Subject: Hand-guided measuring machine for the shop floor

Hello,

Our customers are small machine shops that still check first-off parts with height gauges. We want to offer them a hand-guided benchtop coordinate measuring machine that stands beside the machine tools. We expect to sell 300 a year.

It must measure parts of 400 x 450 x 350 mm (width, depth, height) and repeat within 0.005 mm. The table has to carry 2,230 N, about 227 kg, standing on any of its clamping points, which must be M10. Operators will lead it by hand all day, so no axis should need more than 5 N at 0.1 m/s. They will also swing it at 0.6 m/s and run it into its ends.

It goes on a bench with 1,300 x 1,100 mm free, hoses and travel included. It may stand 1,750 mm above the bench and weigh 230 kg without a part. The room runs from 15 to 30 °C.

It must take our probe heads, which have a 14 mm shank, with up to 1 kg of probing gear. If the air supply fails, the probe must not drop onto the part. Each bench has shop air at 5 to 8 bar from a G1/4 quick coupling. Our counter gives 5 V at up to 1 A and reads RS-422 signals with a reference mark, all through one 26-pin connector.

We can pay 12,000 euros a machine, without counter and probe head. The maker is a precision machine shop. No single tool may cost more than 15,000 euros, and two fitters do the final alignment, so parts must not need matching to each other by hand.

Please send us a proposal.

Regards,
Product manager, metrology

# The design

**What the hand, the part and the bench ask for**

Four cases set the sizes: 2,230 N on a corner clamping point, a light push that must not bend the frame, a run into the stops at 0.6 m/s, and loss of air with 1 kg on the probe.

**1. The bridge moves and the part stands still.** A moving table would make the operator push 227 kg of part and 91 kg of granite. At 0.3 m/s² that takes 318 x 0.3 = 95 N. Bridge, carriage and ram are estimated at 55 kg with probing gear, which takes 17 N. A single-sided arm loses too: with the beam section chosen below, 219 N at 400 mm bends it by 2.9 µm and puts 88 Nm of changing roll into its foot.

**2. Air films, set by screws.** Sealed ball carriages drag a few newtons each, which uses up the 5 N. The machine floats on 26 air pads at 3.75 bar, which a 5 bar supply can feed. A 40 mm pad carries about 260 N and a 56 mm pad about 470 N, roughly half of pressure times area. Pads swivel on balls. Fixed ones are set by M10 x 1 screws, except three on bonded studs, and disc springs load the opposing ones. The fitters therefore align with a screwdriver and a spanner, and no parts are matched.

**3. One side guides, the other only supports.** The left foot straddles a 60 x 159 mm rail with seven pads. The right leg grips a flat rail from above and below, so it cannot fight the left side sideways. The price is yaw: the side pads are 300 mm apart and the ram works up to 597 mm away, so 1 µm at a pad becomes 2 µm at the probe.

**4. Aluminium rails on an aluminium base.** The two rails hold 10.6 litres. In steel they would add 10.6 x 5.15 = 55 kg and take the machine past 230 kg. The base is the same kind of metal, so rails and base grow together. The ways are hard-anodised and lapped.

**5. A hollow beam.** The beam is 60 x 205 mm with three cells. With I = 23.2 million mm⁴ and 219 N of carriage, ram and probe, it sags 0.7 µm over 628 mm. A lapped granite beam would cost more and weigh about 30 kg against 11 kg, so the price aim and the operator's arm choose the extrusion. Nine pads hold the carriage; the lower front one is large because the ram hangs 120 mm ahead of the beam's centre.

**6. The ram's weight is carried inside the ram.** A counterweight would add about 6 kg to the carriage and need changing with each probe. A cylinder above the ram would reach 1,525 + 370 = 1,895 mm, over the limit. So a 20 mm cylinder sits inside the ram and slides over a piston hung on a 3 mm wire. Less the wire, its area is 307 mm²: 1.8 bar carries the 55 N ram, and 2.1 bar carries 65 N with probing gear. A regulator that ends at 2.1 bar would stop at 64 N, so this one has a range of 4 bar and is fed with 3.75. The piston has no seal and so no seal friction.

**7. Locks that close without air.** Each axis has a clamp on an 8 mm rod, closed by a spring and opened by air. About 200 N of spring less 45 N of seal drag leaves 155 N. In the 60-degree vee, at a friction of 0.3, it holds 3 x 155 x 0.3 = 140 N; on an oily rod, at 0.15, only 70 N. Against the ram's 65 N that is thin, so Z has two clamps on its rod, one above the other, for 2 x 70 = 140 N. The second takes 36 mm of the Z travel and adds 3 N to the ram. A short hose joins the two, and a pilot valve also vents both if the counterbalance loses pressure. Each rod ends in a knob with a 0.5 mm thread, which gives a fine feed when locked.

**8. Soft ends.** At 0.6 m/s the bridge brings 0.5 x 55 x 0.6² = 10 J to a shock absorber rated 25 J. Rubber buffers stop X (4 J) and Z (1.2 J).

**9. A table that is held down but free to grow.** Granite rests on three ball-ended screws: one seat is bonded, one slides in a slot, one slides any way. Over the 536 mm from the bonded seat to the rear one, and 15 K, granite and aluminium differ by about 0.12 mm; the seats have 1.5 mm each way. A full load on a rear corner insert tips the slab with 2,230 x 169 mm = 377 Nm. Its own weight resists with only 75 Nm, so two sprung bolts of 1,400 N bring the total to 451 Nm.

**10. Signals and air.** Optical heads read three steel tape scales, each with a reference mark. The three heads and the small circuits draw 3 x 0.15 + 0.02 = 0.47 A. The supply hose and main cable loop on the bench at the left. Behind, the machine already uses 943 mm, and a loop as wide, 281 mm, would pass 1,100 mm. Six lines lie on a track behind the beam, and three run from the carriage to the ram.

**How the pieces are made**

- Base, legs and carriage: A356 sand castings, which suit 300 a year with modest patterns. They get draft, and are stress-relieved before milling.
- Beam and ram: 6061 extrusions, sawn, milled, ground, hard-anodised and lapped. Rails: the same from bar.
- Round pads: turned from bar, with one section in two diameters.
- Pad faces: carbon graphite, 1.5 mm thick, bonded on, then grooved and lapped. At that thickness 7.5 K bows a large pad by about 1 µm, against a film of 5 µm.
- Ball screws, studs and table seats: turned 420 stainless, hardened where balls bear.
- Ram cover and cheeks: 3 mm ABS, vacuum formed with 3° draft. An injection mould for a cover 778 mm high would break the tool limit.
- Sheet covers: laser-cut 5052, bent where needed.
- Bought: granite, scales, heads, valves, regulators, filters, shock absorbers, buffers, probe head.

**Order of assembly**

1. Fit table screws, feet, rails and air set to the base.
2. Fit pads, valves, manifold and board to the left leg, then bolt on the beam.
3. Lower the ram into the carriage, set its pads, and hang the piston wire.
4. Slide the carriage onto the beam, then bolt on the right leg.
5. Slide the bridge onto the rails from behind, turn on the air, and set and lock the pads.
6. Hook the clamp arm under the guide rail; fit the Y feed.
7. Bring in the granite from the front and draw it down.
8. Map the errors, then fit covers and probe.

For service, the manifold and board come out on the left leg's side cover, and a small plate opens the Y head.

**Check against the brief**

The model still lacks one thing called for below: Z clamps that close whenever the operator lets go.

- Measuring range: met, 457 x 508 x 370 mm for parts of 400 x 450 x 350 mm; the stylus stops 5 mm above the table.
- Repeatability 0.005 mm: to be tested. Yaw is the main risk.
- Table load on any M10 insert: met, 451 against 377 Nm. A heavy part far back and to one side brings the machine down on an anti-tip bolt set 0.3 mm clear; table and rails tilt together.
- 5 N at 0.1 m/s: to be tested.
- Ends at 0.6 m/s: on Y the energy is met, 10 of 25 J; the rubber buffers on X and Z are to be tested. To stop 4 J within 15 mm and 1.2 J within 6 mm, they press with at least 267 and 200 N on average, so whether pads touch there too is to be worked out first. Above about 0.28 m/s a Y pad may unload and touch its way, so all pads have faces of carbon graphite, which can rub on the hard coat with little harm; wear is to be tested. Gentler stops do not fit: at the same force, 0.6 m/s takes 25 x (0.6 / 0.28)² = 115 mm of stroke, and 2 x 90 mm more would leave 4 mm of the spare travel and bench depth, 58 + 126 mm, too little for the stylus to get round a 450 mm part.
- Bench area: met as laid, 1,155 x 974 of 1,300 x 1,100 mm with hoses. The loop's shape at full Y travel is to be tested.
- Height: met, 1,560 of 1,750 mm.
- Mass: met by estimate, about 207 of 230 kg; to be weighed.
- 15 to 30 °C: table seats met, 0.12 of 1.5 mm; accuracy over the range to be tested.
- Probe: 14 mm shank met. 1 kg met by sum: the 65 N take 65 / 307 = 0.212 N/mm², or 2.1 of the 3.75 bar that feed the regulator. Turned right up, it would lift an empty ram with 115 - 55 = 60 N too much, so the handbook has the operator lock Z and turn it back before each change of probe and then, holding the ram, unlock Z and turn it up again until it floats.
- Air failure: both Z clamps close, with 140 against 65 N on an oily rod; their grip is to be tested.
- Ram let go with the air on: missed. A counterbalance set slightly too low does not trip the valve, and the ram sinks onto its buffer. Before release the Z clamps must be made to close whenever the operator lets go, as a hand may be under the probe. To be worked out are a sprung valve under the guiding hand on the probe holder, its air lines through the ram, and a push that holds it open without tiring the hand over a day.
- Air inlet, signals and 1 A: met, with a G1/4 plug, 26 pins (18 for RS-422, 4 for buttons and probe, 4 for supply) and 0.47 A. The voltage at the Z head is to be tested with the counter 5 % low.
- Price and tool limit: not costed. Before release the machine must be costed against 12,000 euros, and each pattern, die and forming tool against 15,000. The extruded beam, formed covers and shared pad section serve them.
- Alignment by two fitters: adjustment provided; time to be tested.

The tightest pad is the right leg's upper one: about 350 N of weight and 100 N of preload, 450 N against about 470 N. The weight is an estimate, so whether this pad floats freely with the carriage at the far right is to be tested.

design.py (build123d, millimetres) builds the pieces and their assembly, and ends with product, the parts list, where each made piece names the folder of its shop programs. Its other words: bodies: what moves as one, the first standing still; joins: how the copies of a body hold; joints: a tree, each at 0 in the pose drawn; stops: copies that meet at the end of a range; springs: their two ends; cables: drawn only; order: each copy with the way it comes from, and how far; show: about six seconds of the product at work; carries: the load of its use; yearly: how many are made in a year; spec: the ratings, loads, sizes and flows of such a product; tools: tool points with their payload. Part 1 of 4:

FILE: design.py
"""Hand-guided benchtop coordinate measuring machine: a bridge on 26 air pads over a granite table."""

from collections import namedtuple
from functools import cache
from math import atan2, cos, radians, sin, sqrt, tan

from build123d import *


X, Y, Z = Vector(1, 0, 0), Vector(0, 1, 0), Vector(0, 0, 1)
UP, DOWN = (Align.CENTER, Align.CENTER, Align.MIN), (Align.CENTER, Align.CENTER, Align.MAX)
SIDES = (-1, 1)

# ---------------------------------------------------------------- shop standards
PITCH = {2: 0.4, 3: 0.5, 4: 0.7, 5: 0.8, 6: 1, 8: 1.25, 10: 1.5, 12: 1.75}
CLEARANCE = {3: 3.4, 4: 4.5, 5: 5.5, 6: 6.6, 8: 9}
CAP_HEAD = {3: (5.5, 2.5), 4: (7, 3), 5: (8.5, 4), 6: (10, 5), 8: (13, 6)}  # ISO 4762: head, key
TIGHT = 0.02  # a dowel's hole is reamed so much under
POINT = 59  # half the angle of a drill's point
LEAD_IN = 0.8  # chamfer where a seal enters a bore, or a way its pads
DRAFT, POCKET_DRAFT, FORM_DRAFT = 1, 1.5, 3
STOCK = 4  # on cast faces that are milled
SHEET, PLATE, SHELL = 1.5, 2, 3  # bent covers, flat plates, formed covers
PAINT_T = 0.12  # primer and colour

# A hole from its mouth: kind is drill, ream, tap, flat (counterbore), bore or sink (countersink).
Drilling = namedtuple("Drilling", "at along d depth kind through pitch drilled")
# A flange on the edge from start to end of a flat whose outline runs anticlockwise; a positive angle folds up.
Bend = namedtuple("Bend", "start end angle")


def hole(at, along, d, depth, kind="drill", through=False, pitch=None, drilled=None):
    if kind == "tap":
        pitch = pitch or PITCH[d]
        drilled = drilled or depth + 3 * pitch
    elif kind == "ream":
        drilled = drilled or depth + 1
    return Drilling(Vector(at), Vector(along).normalized(), d, depth, kind, through, pitch, drilled or depth)


def clearance(tapped, grip):
    """The holes in a piece of thickness grip that is screwed onto these tapped ones."""
    return [hole(h.at - h.along * grip, h.along, CLEARANCE[h.d], grip, through=True) for h in tapped]


def counterbores(tapped, grip, d, depth):
    return [hole(h.at - h.along * grip, h.along, d, depth, "flat") for h in tapped]


def placed(holes, place):
    """Holes of one frame, seen from the frame in which that one lies at place."""
    plane = Plane(place)
    return [h._replace(at=plane.from_local_coords(h.at), along=plane.from_local_coords(h.along) - plane.origin) for h in holes]


def frame(at, x_dir, z_dir):
    return Plane(at, x_dir, z_dir).location


def slope(angle):
    return tan(radians(angle))


def ball_depth(socket_d, socket_depth, ball_d):
    """How deep the tip of a ball lies in a drilled socket."""
    return socket_depth + socket_d / 2 / slope(POINT) - ball_d / 2 / sin(radians(POINT)) + ball_d / 2


TABLE_W, TABLE_D, TABLE_T, TABLE_TOP = 560, 750, 75, 265
TABLE_Z = TABLE_TOP - TABLE_T
RAIL_X, RAIL_W, RAIL_Z, RAIL_TOP, RAIL_FRONT, RAIL_L = -354, 60, 130, 289, -435, 915
BEAM_Y, BEAM_Z, BEAM_D, BEAM_H, BEAM_LEFT, BEAM_RIGHT = -190, 799, 60, 205, -425, 404
RAM_X, RAM_AHEAD, RAM_Z, RAM_L = 53, 90, 596, 675
Y_RANGE, Z_RANGE = (-8, 500), (-184, 186)  # the stylus stops 5 over the table

BASE = Pos()
LEFT = Pos(RAIL_X, BEAM_Y, 0)  # left leg: the rail's middle, the beam's front, the bench
RIGHT = Pos(BEAM_RIGHT, BEAM_Y, 0)  # right leg: its outer face, the beam's front, the bench
BEAM = Pos(0, BEAM_Y, BEAM_Z)  # the beam's lower front edge
CARRIAGE = Pos(RAM_X, BEAM_Y - RAM_AHEAD, BEAM_Z)  # the ram's axis, level with the beam's underside
RAM = Pos(RAM_X, BEAM_Y - RAM_AHEAD, RAM_Z)  # the lower end of the ram's tube

# ---------------------------------------------------------------- air pads
# All pads are fed all the time. At 3.75 bar a 0.15 jewel passes 0.7 l/min; on a film of 0.005 a small pad carries 260 N and a large one 470.
# At rest they bear 150 and 450 N at most. Their grooves hold a fifth of the film's volume or less, so that they do not hammer.
# Ways are ground flat before their hard coat, and lapped after it. Each pad has a face of carbon graphite, bonded on, then grooved and lapped.
PAD_FACE_T = 1.5
PAD_D, LIFT_D, PAD_T, PORT_Z, PAD_LAND, PAD_GROOVE, ORIFICE = 40, 56, 12, 4, 4, 0.08, 0.15
# The twin pad keeps the ram from turning: two lanes side by side, of 135 N each, on two ball screws.
TWIN_L, TWIN_VENT, TWIN_LAND, TWIN_GROOVE, TWIN_PIN = 44, (1.5, 1), 3, 0.06, 12.5
TWIN_LANE = (PAD_D + TWIN_VENT[0]) / 4
TWIN_FRAME = (2 * (TWIN_LANE - TWIN_LAND) - TWIN_VENT[0], TWIN_L - 2 * TWIN_LAND, 2)  # the groove round each lane
FILM = 0.05  # the air, and room for the hard coat on pad and way
# A pad's place on its way: normal points off the way, gallery from the first port to the second.
Station = namedtuple("Station", "at normal gallery mount d preload", defaults=[PAD_D, 150])
PAD_WALL, STUD_SEAT, NUT_SEAT = 14, 15, 26  # heights over the way
DISC_WALL, DISC_ROOM = 16, 20  # behind a sprung pad the wall is set back to this height and width, so that the screw alone presses its discs
PAD_DISCS = (12.5, 6.2, 0.5, 0.85, 3)  # DIN 2093 B 12.5: outside, inside, thickness, free height, count
PRELOAD_GAP = {100: 2.35, 150: 2.2, 250: 1.9}  # N, and the height that the discs are pressed to from 2.55
PAD_BALL, PAD_PIN_L, PAD_SCREW_D, PAD_SCREW_PITCH, PAD_SCREW_L, NUT_ROOM = 6, 6.6, 10, 1, 22, 24
DRIVER_SLOT = (1.6, 2.5)
JEWEL_SEAT, PAD_SOCKET = hole((0, 0, 0), Z, 2, 2.8, "ream", drilled=3.5), hole((0, 0, PAD_T), -Z, PAD_BALL + 0.3, 3.65)
PAD_SINK = ball_depth(PAD_SOCKET.d, PAD_SOCKET.depth, PAD_BALL)
RING_SEAT = [hole(PAD_SOCKET.at, -Z, 9.1, 0, "sink"), hole(PAD_SOCKET.at, -Z, 8.5, 2, "flat")]  # an O-ring in it keeps the pad on its ball
TWIN_JEWELS = [h for s in SIDES for h in placed([JEWEL_SEAT], Pos(s * TWIN_LANE, 0, 0))]
# The twin pad's second ball lies in a hard seat, which slides on a flat floor to suit the screws' spacing; the O-ring keeps it in
PAD_SEAT_D, PAD_SEAT_T, PAD_SEAT_CONE, PAD_SEAT_ROOM = 6.6, 1.5, 5, 7
PAD_SEAT_SECTION = [(PAD_SEAT_D / 2, 0), (PAD_SEAT_D / 2, PAD_SEAT_T - 0.2), (PAD_SEAT_D / 2 - 0.2, PAD_SEAT_T)]
PAD_SEAT_BORE = [hole((0, 0, PAD_SEAT_T), -Z, PAD_SEAT_CONE, 0, "sink"), hole((0, 0, PAD_SEAT_T), -Z, 3, PAD_SEAT_T, through=True)]
PAD_SEAT_DEPTH = PAD_SINK + PAD_BALL / 2 * (sqrt(2) - 1) - PAD_SEAT_CONE / 2 + PAD_SEAT_T
TWIN_SOCKETS = [h for s, socket in zip(SIDES, (PAD_SOCKET, hole(PAD_SOCKET.at, -Z, PAD_SEAT_ROOM, PAD_SEAT_DEPTH, "flat")))
                for h in placed([socket, *RING_SEAT], Pos(s * TWIN_PIN, 0, 0))]  # a cone and a flat
PAD_SCREW_SECTION = [(0, -PAD_PIN_L), (PAD_BALL / 2, PAD_BALL / 2 - PAD_PIN_L, PAD_BALL / 2), (PAD_BALL / 2, 0), (4.4, 0),
                     (PAD_SCREW_D / 2, 0.6), (PAD_SCREW_D / 2, PAD_SCREW_L - 0.6), (4.4, PAD_SCREW_L)]
STUD_SECTION = [(0, -8), (PAD_BALL / 2, -5, PAD_BALL / 2), (PAD_BALL / 2, -2), (5, -2), (5, 0), (2.98, 0), (2.98, 7.5), (2.5, 8)]
BARB_L, PUSH_IN_L, ELBOW_W, ELBOW_Z = 8, 19, 5, 6


def pad_section(d):
    return [(d / 2 - 0.3, 0), (d / 2, 0.3), (d / 2, PAD_T - 4), (d / 2 - 4, PAD_T)]


def pad_ports(d):
    return [hole((s * d / 2, 0, PORT_Z), -s * X, 3, 5, "tap", drilled=d / 2 + 1) for s in SIDES]


def abreast(station, offset):
    """A pad's middle; on the twin pad, the two places that lie so far to each side of it."""
    return [station.at + station.gallery * s * offset for s in (SIDES if offset and station.mount == "twin" else [0])]


def shoulder_gap(station):
    """From a pad's back to the shoulder of its ball screw."""
    return PRELOAD_GAP[station.preload] if station.mount == "sprung" else PAD_PIN_L - PAD_SINK


def pad_holes(stations, outside=None):
    """What a wall needs behind each ball: a stud's seat, or a fine thread and, from outside, room for the lock nut."""
    holes = []
    for at, normal, mount in [(at, s.normal, s.mount) for s in stations for at in abreast(s, TWIN_PIN)]:
        if mount == "stud":
            holes += [hole(at + normal * (PAD_WALL - 1), normal, 12, STUD_SEAT - PAD_WALL + 1, "flat"), hole(at + normal * STUD_SEAT, normal, 6, 9, "ream")]
            continue
        if outside:
            holes.append(hole(at + normal * outside, -normal, NUT_ROOM, outside - NUT_SEAT, "flat"))
        wall = DISC_WALL if mount == "sprung" else PAD_WALL
        holes.append(hole(at + normal * NUT_SEAT, -normal, PAD_SCREW_D, NUT_SEAT - wall, "tap", True, PAD_SCREW_PITCH))
    return holes


# ---------------------------------------------------------------- scales and read heads
# Each scale has one optical reference mark at its middle: after power-up each axis is led across it, and the readout sets the machine's zero.
SCALE_W, SCALE_T, RECESS_W, RECESS_DEPTH = 8, 0.3, 10, 1.5
HEAD_L, HEAD_W, HEAD_GAP, HEAD_SEAT, HEAD_CABLE_Z = 40, 16, 0.5, 24, 7
HEAD_WINDOW, HEAD_POCKET, BRACKET = (48, 22, 5), (76, 26, 5), (70, 22, 3)
HEAD_HOLES = [hole((s * 12, 0, HEAD_SEAT), -Z, 3, 7, "tap") for s in SIDES]
BRACKET_HOLES = [hole((s * 29, 0, HEAD_SEAT), -Z, 3, 7, "tap") for s in SIDES]

KNOB_D, KNOB_H, KNOB_LIFT, FEED_D, FEED_PITCH, FEED_TRAVEL = 40, 18, 6, 12, 0.5, 3
SPINDLE_L, FEED_THREAD, BUSH_D, BUSH_L, BUSH_FLANGE = 30, (-18, -2), 16, 12, 3
ROD_D, ROD_L, LONG_ROD_L, PIN_Z, PIN_OFFSET = 8, 745, 820, -22, 2.5
KNOB_SECTION = [(5, -SPINDLE_L), (5.5, 0.5 - SPINDLE_L), (5.5, FEED_THREAD[0]), (FEED_D / 2, FEED_THREAD[0] + 0.5), (FEED_D / 2, FEED_THREAD[1]),
                (5.5, FEED_THREAD[1]), (5.5, 0), (KNOB_D / 2 - 1, 0), (KNOB_D / 2, 1), (KNOB_D / 2, KNOB_H - 1), (KNOB_D / 2 - 1, KNOB_H)]
KNOB_BORE = [hole((0, 0, -SPINDLE_L), Z, 5, 14, "ream")]
PIN_SPOT = hole((PIN_OFFSET, -5.5, PIN_Z), Y, 3, 2, "flat")  # a spot face, on which the drill starts square
KNOB_PIN_HOLE = [hole(PIN_SPOT.at + Y * PIN_SPOT.depth, Y, 2 - TIGHT, 11 - PIN_SPOT.depth, "ream", True)]
BUSH_SECTION = [(7.5, -BUSH_L), (BUSH_D / 2 - 0.03, 0.5 - BUSH_L), (BUSH_D / 2 - 0.03, 0), (13, 0), (13, BUSH_FLANGE - 0.5), (12.5, BUSH_FLANGE)]
BUSH_BORE = [hole((0, 0, BUSH_FLANGE), -Z, FEED_D, BUSH_L + BUSH_FLANGE, "tap", True, FEED_PITCH)]
ROD_GUIDE, Z_ROD_GUIDE = ROD_D + 1, ROD_D + 4  # a rod's far end lies loose, and follows its clamp


def rod_section(length):
    """The pilot swivels in the knob; a pin across its groove pushes and pulls it."""
    groove = PIN_Z + SPINDLE_L
    return [(3.5, -length), (ROD_D / 2, 0.5 - length), (ROD_D / 2, -0.1), (2.47, -0.1), (2.47, groove - 1.02), (1.45, groove - 1.02),
            (1.45, groove + 1.02), (2.47, groove + 1.02), (2.47, 11.5), (2, 12)]


# The spring presses with 203 N and the seals drag with about 45: the rod slips in its vee at 140 N, while its axis floats with 2.
# 3.75 bar under the piston lifts with 283 N.
CLAMP_L, CLAMP_W, CLAMP_H, CLAMP_ROD_Z, CLAMP_FLOOR, CLAMP_BORE, CLAMP_CAP_T, CLAMP_LIFT = 35, 40, 41, 10, 21, 32, 3, 0.5
VEE_ANGLE = 60
VEE_APEX = (ROD_D + 0.1) / 2 / sin(radians(VEE_ANGLE / 2))
VEE_HALF = [((VEE_APEX + v) * slope(VEE_ANGLE / 2), v) for v in (-5, 1)] + [(3, ROD_D / 2 + CLAMP_LIFT)]
CLAMP_TIP = CLAMP_ROD_Z + ROD_D / 2
CLAMP_PISTON_L = CLAMP_H - CLAMP_TIP - CLAMP_LIFT
CLAMP_SPRING = dict(wire=2.5, outer=23, active_coils=2.5, free_length=27, fitted_length=16)
CLAMP_SEALS, GROOVE_W = (3.5, 16), 2
CLAMP_MOUNT = [hole((s * 12.5, s * 15.5, 0), -Z, 4, 8, "tap") for s in SIDES]
CLAMP_PORT = hole((0, CLAMP_W / 2, CLAMP_FLOOR + 2), -Y, 3, 6, "tap", True)
CLAMP_LINK = hole((0, -CLAMP_W / 2, CLAMP_FLOOR + 2), Y, 3, 6, "tap", True)  # joins the two clamps of Z; plugged on X and Y
CLAMP_HOLES = [hole((0, 0, CLAMP_H), -Z, CLAMP_BORE, CLAMP_H - CLAMP_FLOOR, "bore"), hole((0, 0, CLAMP_FLOOR), -Z, 8, 9, "ream"),
               hole((0, 0, CLAMP_H), -Z, CLAMP_BORE + 2 * LEAD_IN, 0, "sink"), hole((0, 0, CLAMP_FLOOR), -Z, 8 + 2 * LEAD_IN, 0, "sink"),
               hole((CLAMP_L / 2, 0, CLAMP_ROD_Z), -X, ROD_D, CLAMP_L, through=True), CLAMP_PORT, CLAMP_LINK, *clearance(CLAMP_MOUNT, CLAMP_H)]


def groove(r, root, z):
    return [(r, z - GROOVE_W / 2), (root, z - GROOVE_W / 2), (root, z + GROOVE_W / 2), (r, z + GROOVE_W / 2)]


JAW_R, JAW_ROOTS = CLAMP_BORE / 2 - 0.05, (2.7, 14.67)  # the seals are squeezed by 13 and 11 %
CLAMP_PISTON_SECTION = [(3.5, 0), (3.97, 0.5), *groove(3.97, JAW_ROOTS[0], CLAMP_SEALS[0]), (3.97, 8), (13.5, 8), (13.5, 11), (JAW_R - 0.5, 11), (JAW_R, 11.5),
                        *groove(JAW_R, JAW_ROOTS[1], CLAMP_SEALS[1]), (JAW_R, CLAMP_PISTON_L - 0.5), (JAW_R - 0.5, CLAMP_PISTON_L)]
CLAMP_PISTON_BORE = [hole((0, 0, CLAMP_PISTON_L), -Z, CLAMP_SPRING["outer"] + 1, CLAMP_SPRING["fitted_length"] - CLAMP_LIFT, "flat")]
BUFFER_H, LOW_BUFFER_H = 15, 6
BUFFER, LOW_BUFFER = (25, BUFFER_H, 6, 18), (15, LOW_BUFFER_H, 4, 6)  # across, high; the stud's thread and length

# ---------------------------------------------------------------- manifolds
MANIFOLD_W, MANIFOLD_H, GALLERY_Y, PORT_STEP, PORT_END = 25, 16, 4, 8, 12
LEG_PORTS, CARRIAGE_PORTS = (8, 2), (5, 1)  # the gallery's outlets, and its open ends


def manifold_length(ports):
    return 2 * PORT_END + PORT_STEP * (ports[0] - 1)


def manifold_outlets(ports):
    first = PORT_END - manifold_length(ports) / 2
    return [hole((first + PORT_STEP * k, GALLERY_Y, MANIFOLD_H), -Z, 3, 5, "tap", drilled=MANIFOLD_H / 2) for k in range(ports[0])]


def manifold_inlets(ports):
    length = manifold_length(ports)
    reach = length / 2 + 1 if ports[1] == 2 else length - PORT_END + 3
    return [hole((s * length / 2, GALLERY_Y, MANIFOLD_H / 2), -s * X, 6, 7, "tap", drilled=reach) for s in SIDES[:ports[1]]]


def manifold_mount(ports):
    return [hole((s * (manifold_length(ports) / 2 - 6), -6.5, 0), -Z, 4, 9, "tap") for s in SIDES]


# ---------------------------------------------------------------- base and table
BASE_Z, BASE_TOP, BASE_Y, BASE_WALL, BASE_FLOOR, RIB_T, RIB_TOP = 32, 182, 377, 7, 8, 6, 156
BASE_LEFT, BASE_RIGHT = -312, 180  # the webbed body behind the front wall
FRONT_LEFT, FRONT_RIGHT, FRONT_T, EAR_T = -396, 288, 17, 29
RIBS_X, RIBS_Y, FLOOR_WINDOW = (-150, 0), (-215, 215), (80, 260)
RAIL_SEAT_X = RAIL_X + RAIL_W / 2
RAIL_POSTS = (-(BASE_Y - EAR_T / 2), *RIBS_Y, BASE_Y - EAR_T / 2)
POST_RELIEF = RAIL_Z - PAD_WALL  # the middle posts are milled this low, for the pad under the rail
RAIL_HOLES = [hole((RAIL_SEAT_X, y, RIB_TOP), X, 8, 21, "tap") for y in RAIL_POSTS]
RAIL_BOLTS = clearance(RAIL_HOLES, RAIL_W) + counterbores(RAIL_HOLES, RAIL_W, 14, 9)
SUPPORT_X, SUPPORT_W, SUPPORT_Z, SUPPORT_T, SUPPORT_FRONT, SUPPORT_L, SUPPORT_POST_X = 184, 100, 92, 30, -210, 620, 218
SUPPORT_HOLES = [hole((SUPPORT_X + 16, SUPPORT_FRONT + 40 + 175 * k, SUPPORT_Z), -Z, 8, 21, "tap") for k in range(4)]
SUPPORT_BOLTS = clearance(SUPPORT_HOLES, SUPPORT_T) + counterbores(SUPPORT_HOLES, SUPPORT_T, 14, 9)
GUIDE_RAIL, SUPPORT_RAIL = Pos(RAIL_X, 0, RAIL_Z), Pos(SUPPORT_X, 0, SUPPORT_Z)
Y_SCALE_Z, Y_SCALE = 208, (-120, 570)  # height; start and length

LEVEL_D, LEVEL_PITCH, LEVEL_L, LEVEL_NECK, LEVEL_BALL, LEVEL_FLATS = 16, 1.5, 72, 13, 12, (10, 7, 13)  # flats: across, from, to
LEVEL_SECTION = [(0, 0), (LEVEL_BALL / 2, LEVEL_BALL / 2, LEVEL_BALL / 2), (LEVEL_BALL / 2, LEVEL_NECK), (7, LEVEL_NECK),
                 (LEVEL_D / 2, LEVEL_NECK + 1), (LEVEL_D / 2, LEVEL_L - 1), (7, LEVEL_L)]
SOCKET_D, SOCKET_DEPTH = LEVEL_BALL + 0.5, 4
LEVEL_SINK = ball_depth(SOCKET_D, SOCKET_DEPTH, LEVEL_BALL)
FOOT_D, FOOT_T, ISOLATOR_W, ISOLATOR_T, ISOLATOR_R, FOOT_BOSS_TOP = 44, 10, 74, 8, 4, 60
FOOT_SECTION = [(FOOT_D / 2 - 0.5, 0), (FOOT_D / 2, 0.5), (FOOT_D / 2, FOOT_T - 1.5), (FOOT_D / 2 - 1.5, FOOT_T)]
FOOT_SOCKET = [hole((0, 0, FOOT_T), -Z, SOCKET_D, SOCKET_DEPTH)]
FOOT_HOLES = [hole((x, y, FOOT_BOSS_TOP), -Z, LEVEL_D, FOOT_BOSS_TOP - BASE_Z, "tap", True, LEVEL_PITCH) for x, y in ((-203, -330), (135, -330), (-30, 345))]
TIP_HOLES = [hole((x, 330, FOOT_BOSS_TOP), -Z, 12, FOOT_BOSS_TOP - BASE_Z, "tap", True) for x in (-272, 135)]
TIP_HEAD, TIP_GAP = 7.5, 0.3  # the anti-tip bolts are set to a feeler gauge after levelling, and take a load that stands far back
TABLE_HOLES = [hole((x, y, RIB_TOP), -Z, LEVEL_D, 36, "tap", pitch=LEVEL_PITCH) for x, y in ((RIBS_X[0], RIBS_Y[0]), (-RIBS_X[0], RIBS_Y[0]), (RIBS_X[1], 300))]
TABLE_PINS = [hole((-247, s * 362, BASE_TOP), -Z, 8 - TIGHT, 10, "ream") for s in SIDES]
TABLE_BUFFERS = [hole((x, 364, BASE_TOP), -Z, 4, 8, "tap") for x in (-202, 158)]  # 2 under the granite
# Two sprung bolts draw the granite onto its front balls with 1400 N each: the rated load may stand on any insert
HOLD_HOLES = [hole((115 * s, -180, FOOT_BOSS_TOP), -Z, 11, FOOT_BOSS_TOP - BASE_Z, through=True) for s in SIDES]
HOLD_DISCS, HOLD_WASHER = (20, 10.2, 1.1, 1.24, 5), 2  # DIN 2093 A 20, each pressed from 1.55 to 1.24
SPANNER_GAPS = [(BASE_RIGHT - 25, BASE_RIGHT + 5, RIBS_Y[0] - 55, RIBS_Y[0] + 55), (-30, 70, BASE_Y - 25, BASE_Y + 5)]  # in the rim, for two table screws
SEAT_D, SEAT_L, INSERT_D, INSERT_L, INSERT_SUNK = 24, 14, 19, 26, 0.3
SEAT_SECTION = [(SEAT_D / 2 - 0.5, 0), (SEAT_D / 2, 0.5), (SEAT_D / 2, SEAT_L - 0.5), (SEAT_D / 2 - 0.5, SEAT_L)]
SEAT_SOCKET = [hole((0, 0, 0), Z, SOCKET_D, SOCKET_DEPTH)]
BOND_GAP, SEAT_FLOAT = 0.2, 3  # the left seat is bonded, the right one slides in a slot that points to it, the rear one slides any way
INSERTS = [(185 * i, 270 * j) for i in (-1, 0, 1) for j in SIDES] + [(118 * i, 118 * j) for i in SIDES for j in SIDES] + [(0, 0)]
INSERT_SECTION = [(INSERT_D / 2 - 0.5, -INSERT_L), (INSERT_D / 2, 0.5 - INSERT_L), *groove(INSERT_D / 2, 8.5, -19), *groove(INSERT_D / 2, 8.5, -11),
                  (INSERT_D / 2, -0.3), (INSERT_D / 2 - 0.3, 0)]
INSERT_BORE = [hole((0, 0, 0), -Z, 10, INSERT_L, "tap", True)]  # M10 clamping thread

Y_ROD_Z = 69
Y_FEED = frame((RAIL_X, -BASE_Y + (Y_ROD_Z - 13 - BASE_Z) * slope(DRAFT), Y_ROD_Z), X, -Y)
REAR = frame((0, BASE_Y, BASE_Z), -X, (0, cos(radians(DRAFT)), sin(radians(DRAFT))))  # the base's back
AIR_UNIT_W, AIR_UNIT_D = 40, 38
AIR_UNITS = [REAR * Pos(60 + AIR_UNIT_W * k, 115, 0) for k in range(3)]  # filter, fine filter, regulator
AIR_UNIT_MOUNT = [hole((s * 13, 13, 0), -Z, 4, 8, "tap", True) for s in SIDES]
AIR_UNIT_HOLES = [h for place in AIR_UNITS for h in placed(AIR_UNIT_MOUNT, place)]
SIGNAL_HOLES = placed([hole((x, 68, 0), -Z, d, 11, "tap", True, 1.5) for x, d in ((178, 20), (226, 16))], REAR)  # socket, gland
BASE_HOLES = [*RAIL_HOLES, *SUPPORT_HOLES, *FOOT_HOLES, *TIP_HOLES, *TABLE_HOLES, *HOLD_HOLES, *TABLE_PINS, *TABLE_BUFFERS, *AIR_UNIT_HOLES, *SIGNAL_HOLES,
              hole(Y_FEED.position, Y, BUSH_D, EAR_T, "ream", True), hole((RAIL_X, BASE_Y, Y_ROD_Z), -Y, ROD_GUIDE, EAR_T, through=True)]

# ---------------------------------------------------------------- left leg
FOOT_HALF, FOOT_FRONT, FOOT_BACK, FOOT_Z, FOOT_TOP, FOOT_R = 71, -225, 170, 186, 322, 11
COLUMN_OUT, COLUMN_IN, COLUMN_R, LEG_WALL, LEG_PARTING, SHOULDER_Z, LEG_HEAD_Z = -69, 54, 5, 8, -59, 766, 772
COLUMN_SIDE = [(FOOT_FRONT + 2, 306), (150, 306), (156, 340), (110, SHOULDER_Z, 8), (BEAM_D + 2, SHOULDER_Z, 5), (BEAM_D + 2, BEAM_Z + STOCK),
               (0, BEAM_Z + STOCK), (0, 690), (-20, 346, 18), (FOOT_FRONT + 2, 319)]
BAYS = ((-152, -62), (2, 68))  # between the walls that carry pads
# The column's front and back are cored to about the side walls' thickness; the front swells only behind the switch plate's seat
COLUMN_ROOM = [(BAYS[1][0], 296), (BAYS[1][1], 296), (BAYS[1][1], 322, 8), (148, 334, 8), (102, SHOULDER_Z - 10, 8), (52, SHOULDER_Z - 10, 4),
               (52, LEG_HEAD_Z, 4), (11, LEG_HEAD_Z, 4), (11, 690), (LEG_WALL, 674), (-12, 338, 6), (BAYS[1][0], 324, 4)]
SIDE_PAD_Z, PAD_FRONT, PAD_MIDDLE, PAD_BACK, LIFT_INSET = 250, -180, -30, 120, (LIFT_D - PAD_D) / 2
LEFT_RIGID = [Station(Vector(0, PAD_BACK - LIFT_INSET, RAIL_TOP), Z, Y, "stud", LIFT_D), Station(Vector(RAIL_W / 2, PAD_BACK, SIDE_PAD_Z), X, -Y, "rigid"),
              Station(Vector(RAIL_W / 2, PAD_FRONT, SIDE_PAD_Z), X, -Y, "rigid"), Station(Vector(0, PAD_FRONT + LIFT_INSET, RAIL_TOP), Z, Y, "stud", LIFT_D)]
LEFT_SPRUNG = [Station(Vector(-RAIL_W / 2, y, SIDE_PAD_Z), -X, -Y, "sprung") for y in (PAD_BACK, PAD_FRONT)]
LEFT_UNDER = [Station(Vector(0, PAD_MIDDLE, RAIL_Z), -Z, Y, "sprung", LIFT_D, 250)]  # holds the foot down, and stops its lift at 0.4
Y_HEAD = frame((-RAIL_W / 2, 110, Y_SCALE_Z), -Y, -X)
ACCESS, ACCESS_SIZE = Y_HEAD * Pos(0, 0, FOOT_HALF - RAIL_W / 2), (102, 36, 4)
ACCESS_HOLES = [hole((s * 44, 0, 0), -Z, 4, 8, "tap") for s in SIDES]
END_PLATE_HALF, END_PLATE_TOP, END_PLATE_R = 63, 316, 8
FOOT_ENDS = [frame((0, FOOT_FRONT, FOOT_Z), X, -Y), frame((0, FOOT_BACK, FOOT_Z), -X, Y)]
END_PLATE_HOLES = [hole((s * 54, z - FOOT_Z, 0), -Z, 3, 8, "tap") for s in SIDES for z in (196, 306)]
SERVICE, SERVICE_WINDOW, SERVICE_SIZE = frame((COLUMN_OUT, 58, 510), Z, -X), (236, 72, 10), (262, 98, 6)
SERVICE_HOLES = [hole((115 * i, 42.5 * j, 0), -Z, 4, LEG_WALL, "tap", True) for i in (-1, 0, 1) for j in SIDES]
MANIFOLD_ON_COVER, BOARD_ON_COVER = frame((-35, 0, 0), X, -Z), frame((86, 0, -8), X, -Z)
JUNCTION_SIZE, BOARD_T = (54, 66), 1.6
JUNCTION_PLUGS = {"main": (0, 21), "Y": (-13, -21), "X": (13, -21), "Z": (-13, -11), "ram": (13, -11)}
JUNCTION_MOUNT = [hole((23 * i, 29 * j, 0), -Z, 3, 8, "tap") for i in SIDES for j in SIDES]
SWITCH_SEAT_Y, SWITCH_SEAT_Z = 3.5, 696
SWITCHES, SWITCH_SIZE, SWITCH_WINDOW = frame((-5, SWITCH_SEAT_Y, 748), X, -Y), (110, 96, 5), (78, 36, 7)
SWITCH_HOLES = [hole((43 * i, 38 * j, 0), -Z, 4, 7.5, "tap", j < 0) for i in SIDES for j in SIDES]
VALVE_STEP, VALVE_D, VALVE_L, VALVE_PIVOT, LEVER_W, LEVER_L = 25.5, 12, 26, 10, 20, 48
VALVES = [Pos(2 + VALVE_STEP * k, -3, PLATE) for k in (-1, 0, 1)]  # X, Y, Z
LEFT_BOLTS = [hole((x, BEAM_D / 2 + 12 * s, BEAM_Z), -Z, 8, BEAM_Z - LEG_HEAD_Z, "tap", True) for x in (-40, 14) for s in SIDES]
LEFT_DOWEL, LEFT_PASSAGE = hole((32, BEAM_D / 2, BEAM_Z), -Z, 6 - TIGHT, 12, "ream"), hole((-16, 42, BEAM_Z), -Z, 12, BEAM_Z - LEG_HEAD_Z, through=True)
ARM_HOLES = [hole((-54, PAD_MIDDLE + 18 * s, FOOT_Z), Z, 8, 21, "tap") for s in SIDES]
LEG_GLANDS = [hole((-FOOT_HALF, y, 282), X, 16, LEG_WALL, "tap", True, 1.5) for y in (22, 50)]  # signal cable, air hose
LOOP_EXIT, BUNDLE_D = hole((-20, 111.5, 730), -Y, 20, 8.5, through=True), 13
LOOP_HOLES = [*counterbores([LOOP_EXIT], 4, 28, 4), LOOP_EXIT]
LEFT_MILLED = [*pad_holes(LEFT_RIGID + LEFT_SPRUNG, FOOT_HALF - RAIL_W / 2), *ARM_HOLES, *LEG_GLANDS, *placed(BRACKET_HOLES, Y_HEAD),
               *placed(ACCESS_HOLES, ACCESS), *placed(SERVICE_HOLES, SERVICE), *placed(SWITCH_HOLES, SWITCHES),
               *[h for end in FOOT_ENDS for h in placed(END_PLATE_HOLES, end)], *LOOP_HOLES]
LEFT_DRILLED = [*LEFT_BOLTS, LEFT_DOWEL, LEFT_PASSAGE]

# The clamp arm hooks under the rail, and carries the pad there, two shock absorbers and the Y clamp
ARM_ENDS, ARM_OUT, ARM_WEB, ARM_HEEL, ARM_TOE = (-88, -2), -68, (-45, -33), -21, 22
ARM_Z, ARM_SOLE, ARM_TOP, ARM_LEDGE = 66, Y_ROD_Z + CLAMP_ROD_Z, RAIL_Z - DISC_WALL, 160
ARM_SECTION = [(ARM_OUT, FOOT_Z), (ARM_OUT, ARM_LEDGE), (ARM_WEB[0], ARM_LEDGE), (ARM_WEB[0], ARM_Z), (ARM_HEEL, ARM_Z), (ARM_HEEL, ARM_SOLE),
               (ARM_TOE, ARM_SOLE), (ARM_TOE, ARM_TOP), (ARM_WEB[1], ARM_TOP), (ARM_WEB[1], FOOT_Z)]
Y_CLAMP = frame((0, ARM_ENDS[0] + 20, ARM_SOLE), -Y, -Z)
# A shock absorber meets the base's ear at each end of Y and gives way by 25: up to 0.28 m/s no pad unloads, and it takes the 16 J of 0.76 m/s.
DAMPER_D, DAMPER_PITCH, DAMPER_L, DAMPER_STROKE, DAMPER_BUTTON, DAMPER_THREAD, DAMPER_Z = 14, 1.5, 102, 25, (10, 6), 24, (103, 79)
DAMPER_TIPS = [frame((ARM_WEB[1], s * (BASE_Y - EAR_T + (z - DAMPER_BUTTON[0] / 2 - BASE_Z) * slope(DRAFT)) - BEAM_Y - end, z), X, s * Y)
               for s, z, end in zip(SIDES, DAMPER_Z, Y_RANGE)]
DAMPER_SEATS = [hole((ARM_WEB[1], y, z), -s * Y, DAMPER_D, DAMPER_THREAD, "tap", True, DAMPER_PITCH) for s, y, z in zip(SIDES, ARM_ENDS, DAMPER_Z)]
DAMPER_ROOMS = [hole((ARM_WEB[1], y, z), s * Y, DAMPER_D + 0.5, ARM_ENDS[1] - ARM_ENDS[0] - DAMPER_THREAD) for s, y, z in zip(SIDES, ARM_ENDS[::-1], DAMPER_Z)]
ARM_MILLED = [*pad_holes(LEFT_UNDER, RAIL_Z - ARM_SOLE), *placed(CLAMP_MOUNT, Y_CLAMP)]
ARM_DRILLED = [*clearance(ARM_HOLES, FOOT_Z - ARM_LEDGE), *DAMPER_ROOMS, *DAMPER_SEATS]

# ---------------------------------------------------------------- right leg
RIGHT_W, RIGHT_Z, TOE_TOP, KNEE, RIGHT_PARTING, RIGHT_DEPTHS = 76, 28, 178, (10, 140), 5, (104, 66)
JAW_TIP, JAW_ROOT, THROAT, JAW_PAD = -174, -128, -112, Vector(-154, 45, SUPPORT_Z)
JAW_HIGH, JAW_LOW = SUPPORT_Z + SUPPORT_T + PAD_WALL, SUPPORT_Z - DISC_WALL + (JAW_PAD.Y - RIGHT_PARTING) * slope(DRAFT)
RIGHT_FRONT = [(0, BEAM_Z + STOCK, 6), (-RIGHT_W, BEAM_Z + STOCK, 6), (-RIGHT_W, TOE_TOP, 16), (JAW_ROOT, TOE_TOP, 8), (JAW_ROOT - 8, JAW_HIGH + 15, 5),
               (JAW_TIP, JAW_HIGH + 15, 6), (JAW_TIP, JAW_HIGH, 6), (THROAT, JAW_HIGH, 5), (THROAT, JAW_LOW, 5), (JAW_TIP, JAW_LOW, 6), (JAW_TIP, JAW_LOW - 15, 6),
               (JAW_ROOT - 8, JAW_LOW - 15, 5), (JAW_ROOT, RIGHT_Z, 8), (-26, RIGHT_Z, 10), (*KNEE, 30), (0, 690, 300)]
RIGHT_ROOM = [(-10, LEG_HEAD_Z, 6), (10 - RIGHT_W, LEG_HEAD_Z, 6), (10 - RIGHT_W, TOE_TOP - 10, 26), (THROAT + 10, TOE_TOP - 10, 6),
              (THROAT + 10, RIGHT_Z + 10, 6), (-33, RIGHT_Z + 10, 6), (KNEE[0] - 10, KNEE[1], 20), (-10, 690, 290)]
RIGHT_LEAN = atan2(RIGHT_DEPTHS[0] - RIGHT_DEPTHS[1], BEAM_Z - RIGHT_Z)
RIGHT_BACK = frame((0, RIGHT_DEPTHS[0], RIGHT_Z), -X, (0, cos(RIGHT_LEAN), sin(RIGHT_LEAN)))
RIGHT_COVER = [(3, 765), (3, 662), (-7, 112), (28, 3), (110, 3), (110, 147), (73, 147), (73, 765)]
RIGHT_COVER_HOLES = [hole((34, 66 + 160 * k, 0), -Z, 4, 9, "tap") for k in range(5)]
RIGHT_RIGID = [Station(JAW_PAD + Z * SUPPORT_T, Z, -X, "rigid", LIFT_D)]
RIGHT_SPRUNG = [Station(JAW_PAD, -Z, -X, "sprung", preload=100)]
JAW_SEAT = (-143, 28, 9)  # where the cut for a lock nut ends in x and y, and its radius
RIGHT_BOLTS = [hole((x, BEAM_D / 2 + 12 * s, BEAM_Z), -Z, 8, BEAM_Z - LEG_HEAD_Z, "tap", True) for x in (-40, -17) for s in SIDES]
RIGHT_DOWEL, RIGHT_PASSAGE = hole((-58, 18, BEAM_Z), -Z, 6 - TIGHT, 12, "ream"), hole((-58, 42, BEAM_Z), -Z, 12, BEAM_Z - LEG_HEAD_Z, through=True)
RIGHT_DRILLED = [*RIGHT_BOLTS, RIGHT_DOWEL, RIGHT_PASSAGE, *pad_holes(RIGHT_RIGID + RIGHT_SPRUNG), *placed(RIGHT_COVER_HOLES, RIGHT_BACK),
                 *[hole(s.at + s.normal * PORT_Z + X * (THROAT - JAW_PAD.X), X, 8, 11, through=True) for s in RIGHT_RIGID + RIGHT_SPRUNG]]

# ---------------------------------------------------------------- beam
BEAM_WALL, BEAM_FLANGE, BEAM_WEB, END_T = 8, 14, 6, 6
BEAM_CELL = (BEAM_H - 2 * BEAM_FLANGE - 2 * BEAM_WEB) / 3
X_SCALE_Z, X_SCALE, SCALE_COVER, COVER_STEP = 102, (-240, 510), (19.6, 0.5), (20, 0.6)


def in_beam(left, right):
    return placed(left, BEAM.inverse() * LEFT) + placed(right, BEAM.inverse() * RIGHT)


BEAM_BOLTS = in_beam(LEFT_BOLTS, RIGHT_BOLTS)
BEAM_ENDS = [[hole((x, BEAM_D / 2, z), -s * X, 5, 11, "tap") for z in (BEAM_FLANGE / 2, BEAM_H - BEAM_FLANGE / 2)] for s, x in zip(SIDES, (BEAM_LEFT, BEAM_RIGHT))]
BEAM_DRILLED = [*[hole(h.at, Z, CLEARANCE[8], BEAM_FLANGE, through=True) for h in BEAM_BOLTS],
                *[hole(h.at, Z, 6.03, 10, "ream") for h in in_beam([LEFT_DOWEL], [RIGHT_DOWEL])],
                *[hole(h.at, Z, h.d, BEAM_FLANGE, through=True) for h in in_beam([LEFT_PASSAGE], [RIGHT_PASSAGE])], *BEAM_ENDS[0], *BEAM_ENDS[1]]
KEY_HOLES = [hole(h.at + Z * BEAM_H, -Z, 14, BEAM_H - BEAM_FLANGE - BEAM_CELL, through=True) for h in BEAM_BOLTS]  # the bolts go in through these
TRACK_Y, TRACK_W, TRACK_Z, TRACK_LIP, TRACK_MOUTH = 174, 48, -18, 24, (9, -350, -320)  # the front lip is low where the lines come in
TRACK_FLAT = Plane((0, TRACK_Y, TRACK_Z))
TRACK_BENDS = [Bend((BEAM_LEFT - END_T, 2 * SHEET - TRACK_W / 2), (BEAM_RIGHT + END_T, 2 * SHEET - TRACK_W / 2), 90),
               Bend((BEAM_RIGHT + END_T, TRACK_W / 2 - 2 * SHEET), (BEAM_LEFT - END_T, TRACK_W / 2 - 2 * SHEET), 90)]
TRACK_HOLES = [[hole((x, TRACK_Y + 11 * s, TRACK_Z), -Z, 3, 8, "tap") for s in SIDES] for x in (BEAM_LEFT - END_T / 2, BEAM_RIGHT + END_T / 2)]
X_ROD_Y, X_ROD_Z = BEAM_D + NUT_SEAT + CLAMP_ROD_Z, 62
X_FEED = frame((BEAM_LEFT - END_T, X_ROD_Y, X_ROD_Z), Y, -X)
END_FLATS = [Plane.YZ.offset(BEAM_LEFT - END_T), Plane.YZ.offset(BEAM_RIGHT)]
END_ARM = [(TRACK_Y + TRACK_W / 2, TRACK_Z - 16, 3), (TRACK_Y + TRACK_W / 2, TRACK_Z), (140, TRACK_Z, 6), (116, 78, 20), (BEAM_D, BEAM_H, 3), (0, BEAM_H)]
END_OUTLINES = [[(0, 0), (BEAM_D + 6, 0, 4), (BEAM_D + 6, TRACK_Z - 16, 3), *END_ARM], [(0, -26, 3), (BEAM_D, TRACK_Z - 16, 3), *END_ARM]]
END_DRILLED = [[hole(X_FEED.position, X, BUSH_D, END_T, "ream", True), *TRACK_HOLES[0]],
               [hole((BEAM_RIGHT, X_ROD_Y, X_ROD_Z), X, ROD_GUIDE, END_T, through=True), *TRACK_HOLES[1]]]

# ---------------------------------------------------------------- ram
RAM_FLATS, RAM_CORNERS, RAM_ROOM = 78, 86, (68, 64)  # over the faces and the cut corners
RAM_SCREW_R, Z_SCALE = 37.5, (110, 460)
Z_TAPE = frame((RECESS_DEPTH - RAM_CORNERS / 2, 0, Z_SCALE[0] + Z_SCALE[1] / 2), Z, -X)  # sunk in the left corner
DIAGONALS = [Vector(i, j, 0).normalized() for i, j in ((-1, -1), (1, -1), (1, 1), (-1, 1))]
RAM_ENDS = [[hole(way * RAM_SCREW_R + Z * z, along, 4, 12, "tap") for way in (X, Y, -X, -Y)] for z, along in ((0, Z), (RAM_L, -Z))]


def octagon(flats, across, deep=None):
    """A square on its corner, cut to a width and a depth; the right half comes first, from the front."""
    reach, x, y = flats / sqrt(2), across / 2, (deep or across) / 2
    half = [(reach - y, -y), (x, x - reach), (x, reach - x), (reach - y, y)]
    return half + [(-u, -v) for u, v in half]


CAP_H, TONGUE = 32, (8, 20, 95)  # the cap's height; its tongue's sides and end
CAP = RAM * Pos(0, 0, RAM_L)
Z_ROD = (TONGUE[1] + CLAMP_ROD_Z, TONGUE[2] - CLAMP_W / 2)
Z_CLAMP = frame((TONGUE[1], Z_ROD[1], CAP_H / 2), -Z, X)
CLAMP_STEP = CLAMP_L + 1  # Z has a second clamp, so far above the first: one alone holds 70 N on an oily rod
UPPER_CLAMP, TONGUE_TOP = Z_CLAMP * Pos(-CLAMP_STEP, 0, 0), CAP_H + CLAMP_STEP
CYLINDER_D, CYLINDER_BORE, CYLINDER_L, CYLINDER_SEAT, WIRE_D, GLAND_L = 25, 20, 530, 16, 3, 6  # 1.8 bar carries the ram, 2.1 bar also its payload
CAP_PORT = hole(DIAGONALS[3] * RAM_FLATS / 2 + Z * 22, -DIAGONALS[3], 5, 7, "tap", drilled=28)
CAP_BUFFER = hole((sum(TONGUE[:2]) / 2, 46, TONGUE_TOP), -Z, 4, 8, "tap")
CAP_SLOT = (24, 8, 12)  # the cable's way out: from this radius, wide, deep
CAP_SCREWS = placed(RAM_ENDS[1], Pos(0, 0, -RAM_L))
CAP_HOLES = [hole((0, 0, 0), Z, CYLINDER_D + 0.1, CYLINDER_SEAT, "bore"), hole((0, 0, CYLINDER_SEAT), Z, 22.5, CAP_H - GLAND_L - CYLINDER_SEAT, "flat"),
             hole((0, 0, CAP_H), -Z, 8, GLAND_L, "ream", True), CAP_BUFFER, CAP_PORT, *clearance(CAP_SCREWS, CAP_H), *counterbores(CAP_SCREWS, CAP_H, 8, 12),
             *[h._replace(depth=TONGUE[1] - TONGUE[0], through=True) for place in (Z_CLAMP, UPPER_CLAMP) for h in placed(CLAMP_MOUNT, place)]]
CYLINDER_REAMED = CYLINDER_BORE + 0.03  # the hard coat closes the bore by 0.04, and lapping opens it by 0.01
CYLINDER_MOUTH = hole((0, 0, -CYLINDER_L), Z, CYLINDER_BORE + 2 * LEAD_IN, 0, "sink")
GLAND_SECTION = [(3.5, -GLAND_L), (3.97, 0.5 - GLAND_L), (3.97, 0), (6, 0), (6, 1.7), (5.7, 2)]
GLAND_BORE = [hole((0, 0, 2), -Z, WIRE_D + 0.03, GLAND_L + 2, "ream", True)]  # leaks 0.3 l/min, and does not rub
# With the ram down, the piston stays so far under the gland that the wire bends freely between them
PISTON_L, PISTON_Z, WIRE_L, WIRE_THREAD, WIRE_SEAT = 30, 221, 541, 14, 10  # the piston's top in the carriage
PISTON_R = (CYLINDER_BORE - 0.03) / 2  # it has no seal: 1 l/min leaks past it in the lapped bore, and its grooves keep it centred
PISTON_SECTION = [(9.2, -PISTON_L), (PISTON_R, 1.5 - PISTON_L), *[p for k in (3, 2, 1) for p in groove(PISTON_R, 9.4, -k * PISTON_L / 4)], (PISTON_R, -1.5), (9.2, 0)]
PISTON_BORE = [hole((0, 0, 0), -Z, WIRE_D, WIRE_SEAT + 2, "tap")]
BALL_R = 5
BALL_NUT_SECTION = [(3, -4), (BALL_R, 0, BALL_R), (BALL_R, 2.7), (BALL_R - 0.3, 3)]
BALL_NUT_BORE = [hole((0, 0, 3), -Z, WIRE_D, 7, "tap", True)]

HOLDER_H, HOLDER_L, NECK_D, SHANK_D, SHANK_L, HOLDER_BAR = 28, 71, 44, 14, 30, 90

HOLDER_SECTION = [(NECK_D / 2 - 1, -HOLDER_L), (NECK_D / 2, 1 - HOLDER_L), (NECK_D / 2, -HOLDER_H), (HOLDER_BAR / 2, -HOLDER_H), (HOLDER_BAR / 2, 0), (31.7, 0), (31.7, 2.5), (31.2, 3)]
HOLDER_BORE = [hole((0, 0, -HOLDER_L), Z, SHANK_D, HOLDER_L + 3, "ream", True)]  # takes the probe head's 14 mm shank
FINGER_D, FINGER_SEAT = 22, Vector(0, -19, -44)
FINGER_HOLE = hole(FINGER_SEAT, Y, 5, 7.5, "tap")
FINGER_SECTION = [(2, -6.6), (2.5, -6.1), (2.5, -1.5), (1.9, -1.5), (1.9, 0), (FINGER_D / 2, 0), (FINGER_D / 2, 4), (FINGER_D / 2 - 1.5, 5.5)]
LEVER_HOLE, PLUNGER_HOLE = (hole((NECK_D / 2, 0, z), -X, d, 16, "tap", True) for z, d in ((-45, 5), (-64, 6)))
SOCKET_HOLE = hole((-26.5, 8, -HOLDER_H), Z, 8, 10, "tap", pitch=1)
BUTTONS = frame((0, 30, -50), -X, Y)  # the button board's back
BUTTON_BOX, BUTTON_WALL, BUTTON_BOARD, BUTTON_STEP, BUTTON_Y = (40, 42, 20), 2, (34, 21), 10, -4.5
BUTTON_TOP = 8  # the box's face over the board's back
BUTTON_BOX_HOLES = [hole((0, NECK_D / 2, BUTTONS.position.Z + 16 * s), -Y, 3, 10, "tap") for s in SIDES]
BUTTON_BOARD_HOLES, BUTTON_WAY = [(13 * s, 6) for s in SIDES], (-10, 18)  # the leads come down a groove under the box
BUTTON_PLUGS = {"ram": (7.5, 0), "probe": (13, -1)}  # on the board's back
HOLDER_HOLES = [*clearance(RAM_ENDS[0], HOLDER_H), *counterbores(RAM_ENDS[0], HOLDER_H, 8, 8), hole(FINGER_SEAT - Y * 3, Y, FINGER_D + 1, 3, "flat"), FINGER_HOLE,
                LEVER_HOLE, PLUNGER_HOLE, SOCKET_HOLE, hole(SOCKET_HOLE.at + Z * (HOLDER_H + 3), -Z, 6, 20, through=True), *BUTTON_BOX_HOLES,
                hole((*BUTTON_WAY, 3), -Z, 8, 7 - BUTTONS.position.Z)]
PROBE = RAM * Pos(0, 0, -HOLDER_L)
PROBE_D, PROBE_MOUNT_H, PROBE_PIVOT, PROBE_NOSE, STYLUS_L, RUBY_D = 45, 10, -32, 27, 12, 4
PLUNGER_TIP = 6.6  # its ball lies in the shank's groove

# ---------------------------------------------------------------- carriage
BEAM_BACK = RAM_AHEAD + BEAM_D
FACE_Y, PLATE_Y = RAM_AHEAD - PAD_WALL, BEAM_BACK + PAD_WALL  # the walls before and behind the beam
PLATE_T = NUT_SEAT - PAD_WALL
SHELF_Z, SHELF_HALF, DECK_Z, DECK_TOP, DECK_HALF, HOUSING_TOP, WING_Z = -NUT_SEAT, 70.5, BEAM_H + PAD_WALL, 235, 135, 282, 8
SHELF_FRONT = 21
X_RANGE = (RAIL_X + COLUMN_IN + SHELF_HALF + BUFFER_H - RAM_X, BEAM_RIGHT - RIGHT_W + 0.3 - SHELF_HALF - BUFFER_H - RAM_X)
HOUSING_FLATS, HOUSING_ROOM, TIERS = 133, (RAM_FLATS + 2 * PAD_WALL, 122, 118), (41, 260)
COVER_HALF, COVER_RIM, COVER_FRONT, COVER_Z, COVER_TOP, COVER_R, COVER_EDGE = 75, 4, -77, -17, 761, 21, 8
CHEEK_IN, CHEEK_OUT, CHEEK_RIM, CHEEK_FACE, CHEEK_R = 75.5, 164.5, 86, ((75.5, -20), (163, 50)), 6
CHEEK_BOTTOM, CHEEK_TOP, CHEEK_HOLE = (-22, -1), (264, 255), 24  # heights at the inner and the outer edge


def under_cover(y):
    """Half the width inside the ram cover."""
    return COVER_HALF - SHELL - 0.02 - (COVER_RIM - y) * slope(FORM_DRAFT)


def under_cheek(y):
    return CHEEK_OUT - SHELL - 0.02 - (CHEEK_RIM - y) * slope(FORM_DRAFT)


def side_holes(width, y, heights, d, depth):
    """Tapped holes square to a formed cover's drafted sides, the left ones first."""
    lean = radians(FORM_DRAFT)
    return [hole((s * width(y), y, z), (-s * cos(lean), sin(lean), 0), d, depth, "tap") for s in SIDES for z in heights]


HOUSING_HALF = [(23, -71), (under_cover(-23), -23), (under_cover(14), 14), (under_cover(14), 21), (21, 73), (20, FACE_Y)]
WING = [(66, 12), (under_cover(14), 14), (132, 62), (under_cheek(62), 62), (under_cheek(FACE_Y), FACE_Y), (130, FACE_Y), (66, 24)]
UPPER_PAD, LOWER_PAD_Z, TOP_PAD_X, MID_Y = (114, 176), 30, 76, RAM_AHEAD + BEAM_D / 2
# With the ram down, a hand may push it by 50 N along X or Y before a pad of the carriage or the ram unloads, or bears more than it carries.
X_RIGID = [Station(Vector(-TOP_PAD_X, MID_Y, BEAM_H), Z, -X, "rigid", LIFT_D), Station(Vector(-UPPER_PAD[0], RAM_AHEAD, UPPER_PAD[1]), -Y, -Z, "rigid"),
           Station(Vector(0, RAM_AHEAD, LOWER_PAD_Z), -Y, X, "stud", LIFT_D), Station(Vector(UPPER_PAD[0], RAM_AHEAD, UPPER_PAD[1]), -Y, Z, "rigid"),
           Station(Vector(TOP_PAD_X, MID_Y, BEAM_H), Z, -X, "rigid", LIFT_D)]
X_SPRUNG = [Station(Vector(UPPER_PAD[0], BEAM_BACK, UPPER_PAD[1]), Y, -Z, "sprung"), Station(Vector(0, MID_Y, 0), -Z, -X, "sprung"),
            Station(Vector(0, BEAM_BACK, LOWER_PAD_Z), Y, X, "sprung"), Station(Vector(-UPPER_PAD[0], BEAM_BACK, UPPER_PAD[1]), Y, -X, "sprung")]


def ram_pads(left, right, mount):
    """Four pads in the order of their hose: the upper tier from left to right, the lower one back."""
    turn = left.cross(right).Z
    return [Station(n * RAM_FLATS / 2 + Z * z, n, Z.cross(n) * turn * way, mount) for z, way, pair in ((TIERS[1], 1, (left, right)), (TIERS[0], -1, (right, left))) for n in pair]


Z_RIGID, Z_SPRUNG = ram_pads(DIAGONALS[0], DIAGONALS[1], "rigid"), ram_pads(DIAGONALS[3], DIAGONALS[2], "sprung")
Z_RIGID[1] = Z_RIGID[1]._replace(mount="twin")
Z_HEAD, X_HEAD = frame((-RAM_CORNERS / 2, 0, 150), Z, -X), frame((0, BEAM_BACK, X_SCALE_Z), -X, Y)  # the Z head is reached under the ram cover's left side
Z_HEAD_WALL = HEAD_SEAT - (HOUSING_ROOM[1] - RAM_CORNERS) / 2
Z_FEED = frame((*Z_ROD, SHELF_Z), X, -Z)
X_CLAMP = frame((50, PLATE_Y + PLATE_T, X_ROD_Z), -X, Y)
X_BUFFERS = [hole((s * SHELF_HALF, MID_Y, SHELF_Z + PLATE_T / 2), -s * X, BUFFER[2], BUFFER[3] + 2, "tap") for s in SIDES]
HOUSING_BUFFER = hole((12, 67, HOUSING_TOP), -Z, 4, 8, "tap")
POST_W, POST_X, ANCHOR_Z, ANCHOR_T = 25, -8.5, RAM_Z + RAM_L + TONGUE_TOP + Z_RANGE[1] + LOW_BUFFER_H - BEAM_Z, 12
POST_SINK, POST_SEAT = 1.5, (45, 30, 10)  # its seat is milled into the housing's back and the deck
POST_Y, POST_Z = FACE_Y - POST_SINK, DECK_TOP - POST_SINK
POST, POST_FLOOR = Pos(POST_X, POST_Y + POST_W / 2, POST_Z), Plane((POST_X, POST_Y + POST_SEAT[1] / 2, POST_Z))
POST_HOLES = [hole((POST_X, POST_Y, z), -Y, 6, POST_Y - HOUSING_ROOM[2] / 2, "tap", True) for z in (250, 272)]
ANCHOR = Pos(0, 0, ANCHOR_Z)
ANCHOR_MOUNT = [hole((POST_X, POST_Y + POST_W / 2 + 6 * s, ANCHOR_Z), -Z, 5, 14, "tap") for s in SIDES]
ANCHOR_DOWELS = [hole((POST_X + 8.5 * s, POST_Y + POST_W / 2, ANCHOR_Z), -Z, 3 - TIGHT, 8, "ream") for s in SIDES]
ANCHOR_OUTLINE = [(-under_cover(-16), -16, 3), (under_cover(-16), -16, 3), (under_cover(COVER_RIM), COVER_RIM), (COVER_HALF - SHEET, 18), (COVER_HALF - SHEET, 38, 6),
                  (26, POST_Y + POST_W, 8), (-24, POST_Y + POST_W, 3), (-24, 38, 12), (SHEET - COVER_HALF, 38, 3), (SHEET - COVER_HALF, 18), (-under_cover(COVER_RIM), COVER_RIM)]
# The wire's ball lies in a loose seat, which slides by up to 2 each way onto the ram's axis.
WIRE_SOCKET, FLOAT_D, FLOAT_T, FLOAT_CONE = hole((0, 0, ANCHOR_Z + ANCHOR_T), -Z, 22, 6, "flat"), 18, 4, 9
FLOAT_SECTION = [(FLOAT_D / 2 - 0.3, 0), (FLOAT_D / 2, 0.3), (FLOAT_D / 2, FLOAT_T - 0.3), (FLOAT_D / 2 - 0.3, FLOAT_T)]
FLOAT_BORE = [hole((0, 0, FLOAT_T), -Z, FLOAT_CONE, 0, "sink"), hole((0, 0, FLOAT_T), -Z, 5, FLOAT_T, through=True)]
FLOAT_Z = WIRE_SOCKET.at.Z - WIRE_SOCKET.depth
BALL_NUT_Z = FLOAT_Z + FLOAT_T - FLOAT_CONE / 2 + BALL_R * sqrt(2)
COVER_HOLES = side_holes(under_cover, -6, (15, 205), 3, 6)
SINK_D = 6.8
COVER_TOP_HOLES = side_holes(under_cover, -6, (ANCHOR_Z + ANCHOR_T / 2,), 3, 8)
HOOD_HOLES = [hole((s * (COVER_HALF - SHEET), 26, ANCHOR_Z + ANCHOR_T / 2), -s * X, 4, 8, "tap") for s in SIDES]
ANCHOR_HOLES = placed([WIRE_SOCKET, hole(WIRE_SOCKET.at, -Z, 8, ANCHOR_T, through=True), hole((*Z_ROD, ANCHOR_Z + ANCHOR_T), -Z, Z_ROD_GUIDE, ANCHOR_T, through=True),
                       *[hole(h.at + Z * ANCHOR_T, -Z, 3.03, ANCHOR_T, "ream", True) for h in ANCHOR_DOWELS],
                       *clearance(ANCHOR_MOUNT, ANCHOR_T), *COVER_TOP_HOLES, *HOOD_HOLES], ANCHOR.inverse())
CHEEK_HOLES = side_holes(under_cheek, 69, (45, 210), 4, 8)
PLATE_HOLES = [hole((x * s, PLATE_Y, z), -Y, 6, 15, "tap") for x, z in ((45, SHELF_Z + PLATE_T / 2), (45, DECK_Z + 8), (118, DECK_Z + 8)) for s in SIDES]
CARRIAGE_HOLES = [*pad_holes([X_RIGID[0], X_RIGID[4]], DECK_TOP - BEAM_H), *pad_holes(X_RIGID[1:4], 58), *pad_holes(X_SPRUNG[1:2]), *PLATE_HOLES, *X_BUFFERS, HOUSING_BUFFER,
                  hole(Z_FEED.position, Z, BUSH_D, PLATE_T, "ream", True), hole((*Z_ROD, DECK_TOP), -Z, ROD_D + 2, DECK_TOP - DECK_Z, through=True)]
Z_HEAD_HOLES = [h._replace(depth=Z_HEAD_WALL, through=True) for h in placed(BRACKET_HOLES, Z_HEAD)]
RAM_PAD_HOLES = pad_holes(Z_RIGID + Z_SPRUNG, (HOUSING_FLATS - RAM_FLATS) / 2 + 0.5)
CARRIAGE_DRILLED = POST_HOLES + COVER_HOLES + CHEEK_HOLES + Z_HEAD_HOLES

BACK = frame((0, PLATE_Y + PLATE_T, 0), -X, Y)  # the back plate's outer face
BACK_OUTLINE = [(-66, SHELF_Z, 4), (66, SHELF_Z, 4), (66, 20, 20), (DECK_HALF, 140, 20), (DECK_HALF, DECK_TOP, 4), (-DECK_HALF, DECK_TOP, 4), (-DECK_HALF, 140, 20), (-66, 20, 20)]
BACK_WINDOW = (210, 56, 14, 6)  # for hoses and cables: Z, width, height, radius
DISTRIBUTOR, SAFETY = frame((0, PLATE_Y + PLATE_T, 150), X, Y), frame((86, PLATE_Y + PLATE_T, 146), X, Y)
# The safety valve's screw is set, through a hole in the case, under what its pilot sees in the fastest lift: it locks Z if the counterbalance loses its air.
SAFETY_SIZE, SAFETY_SCREW, SAFETY_MOUNT = (28, 24, 16), (0, -4), [hole((s * 9, 7, 0), -Z, 4, 9, "tap") for s in SIDES]
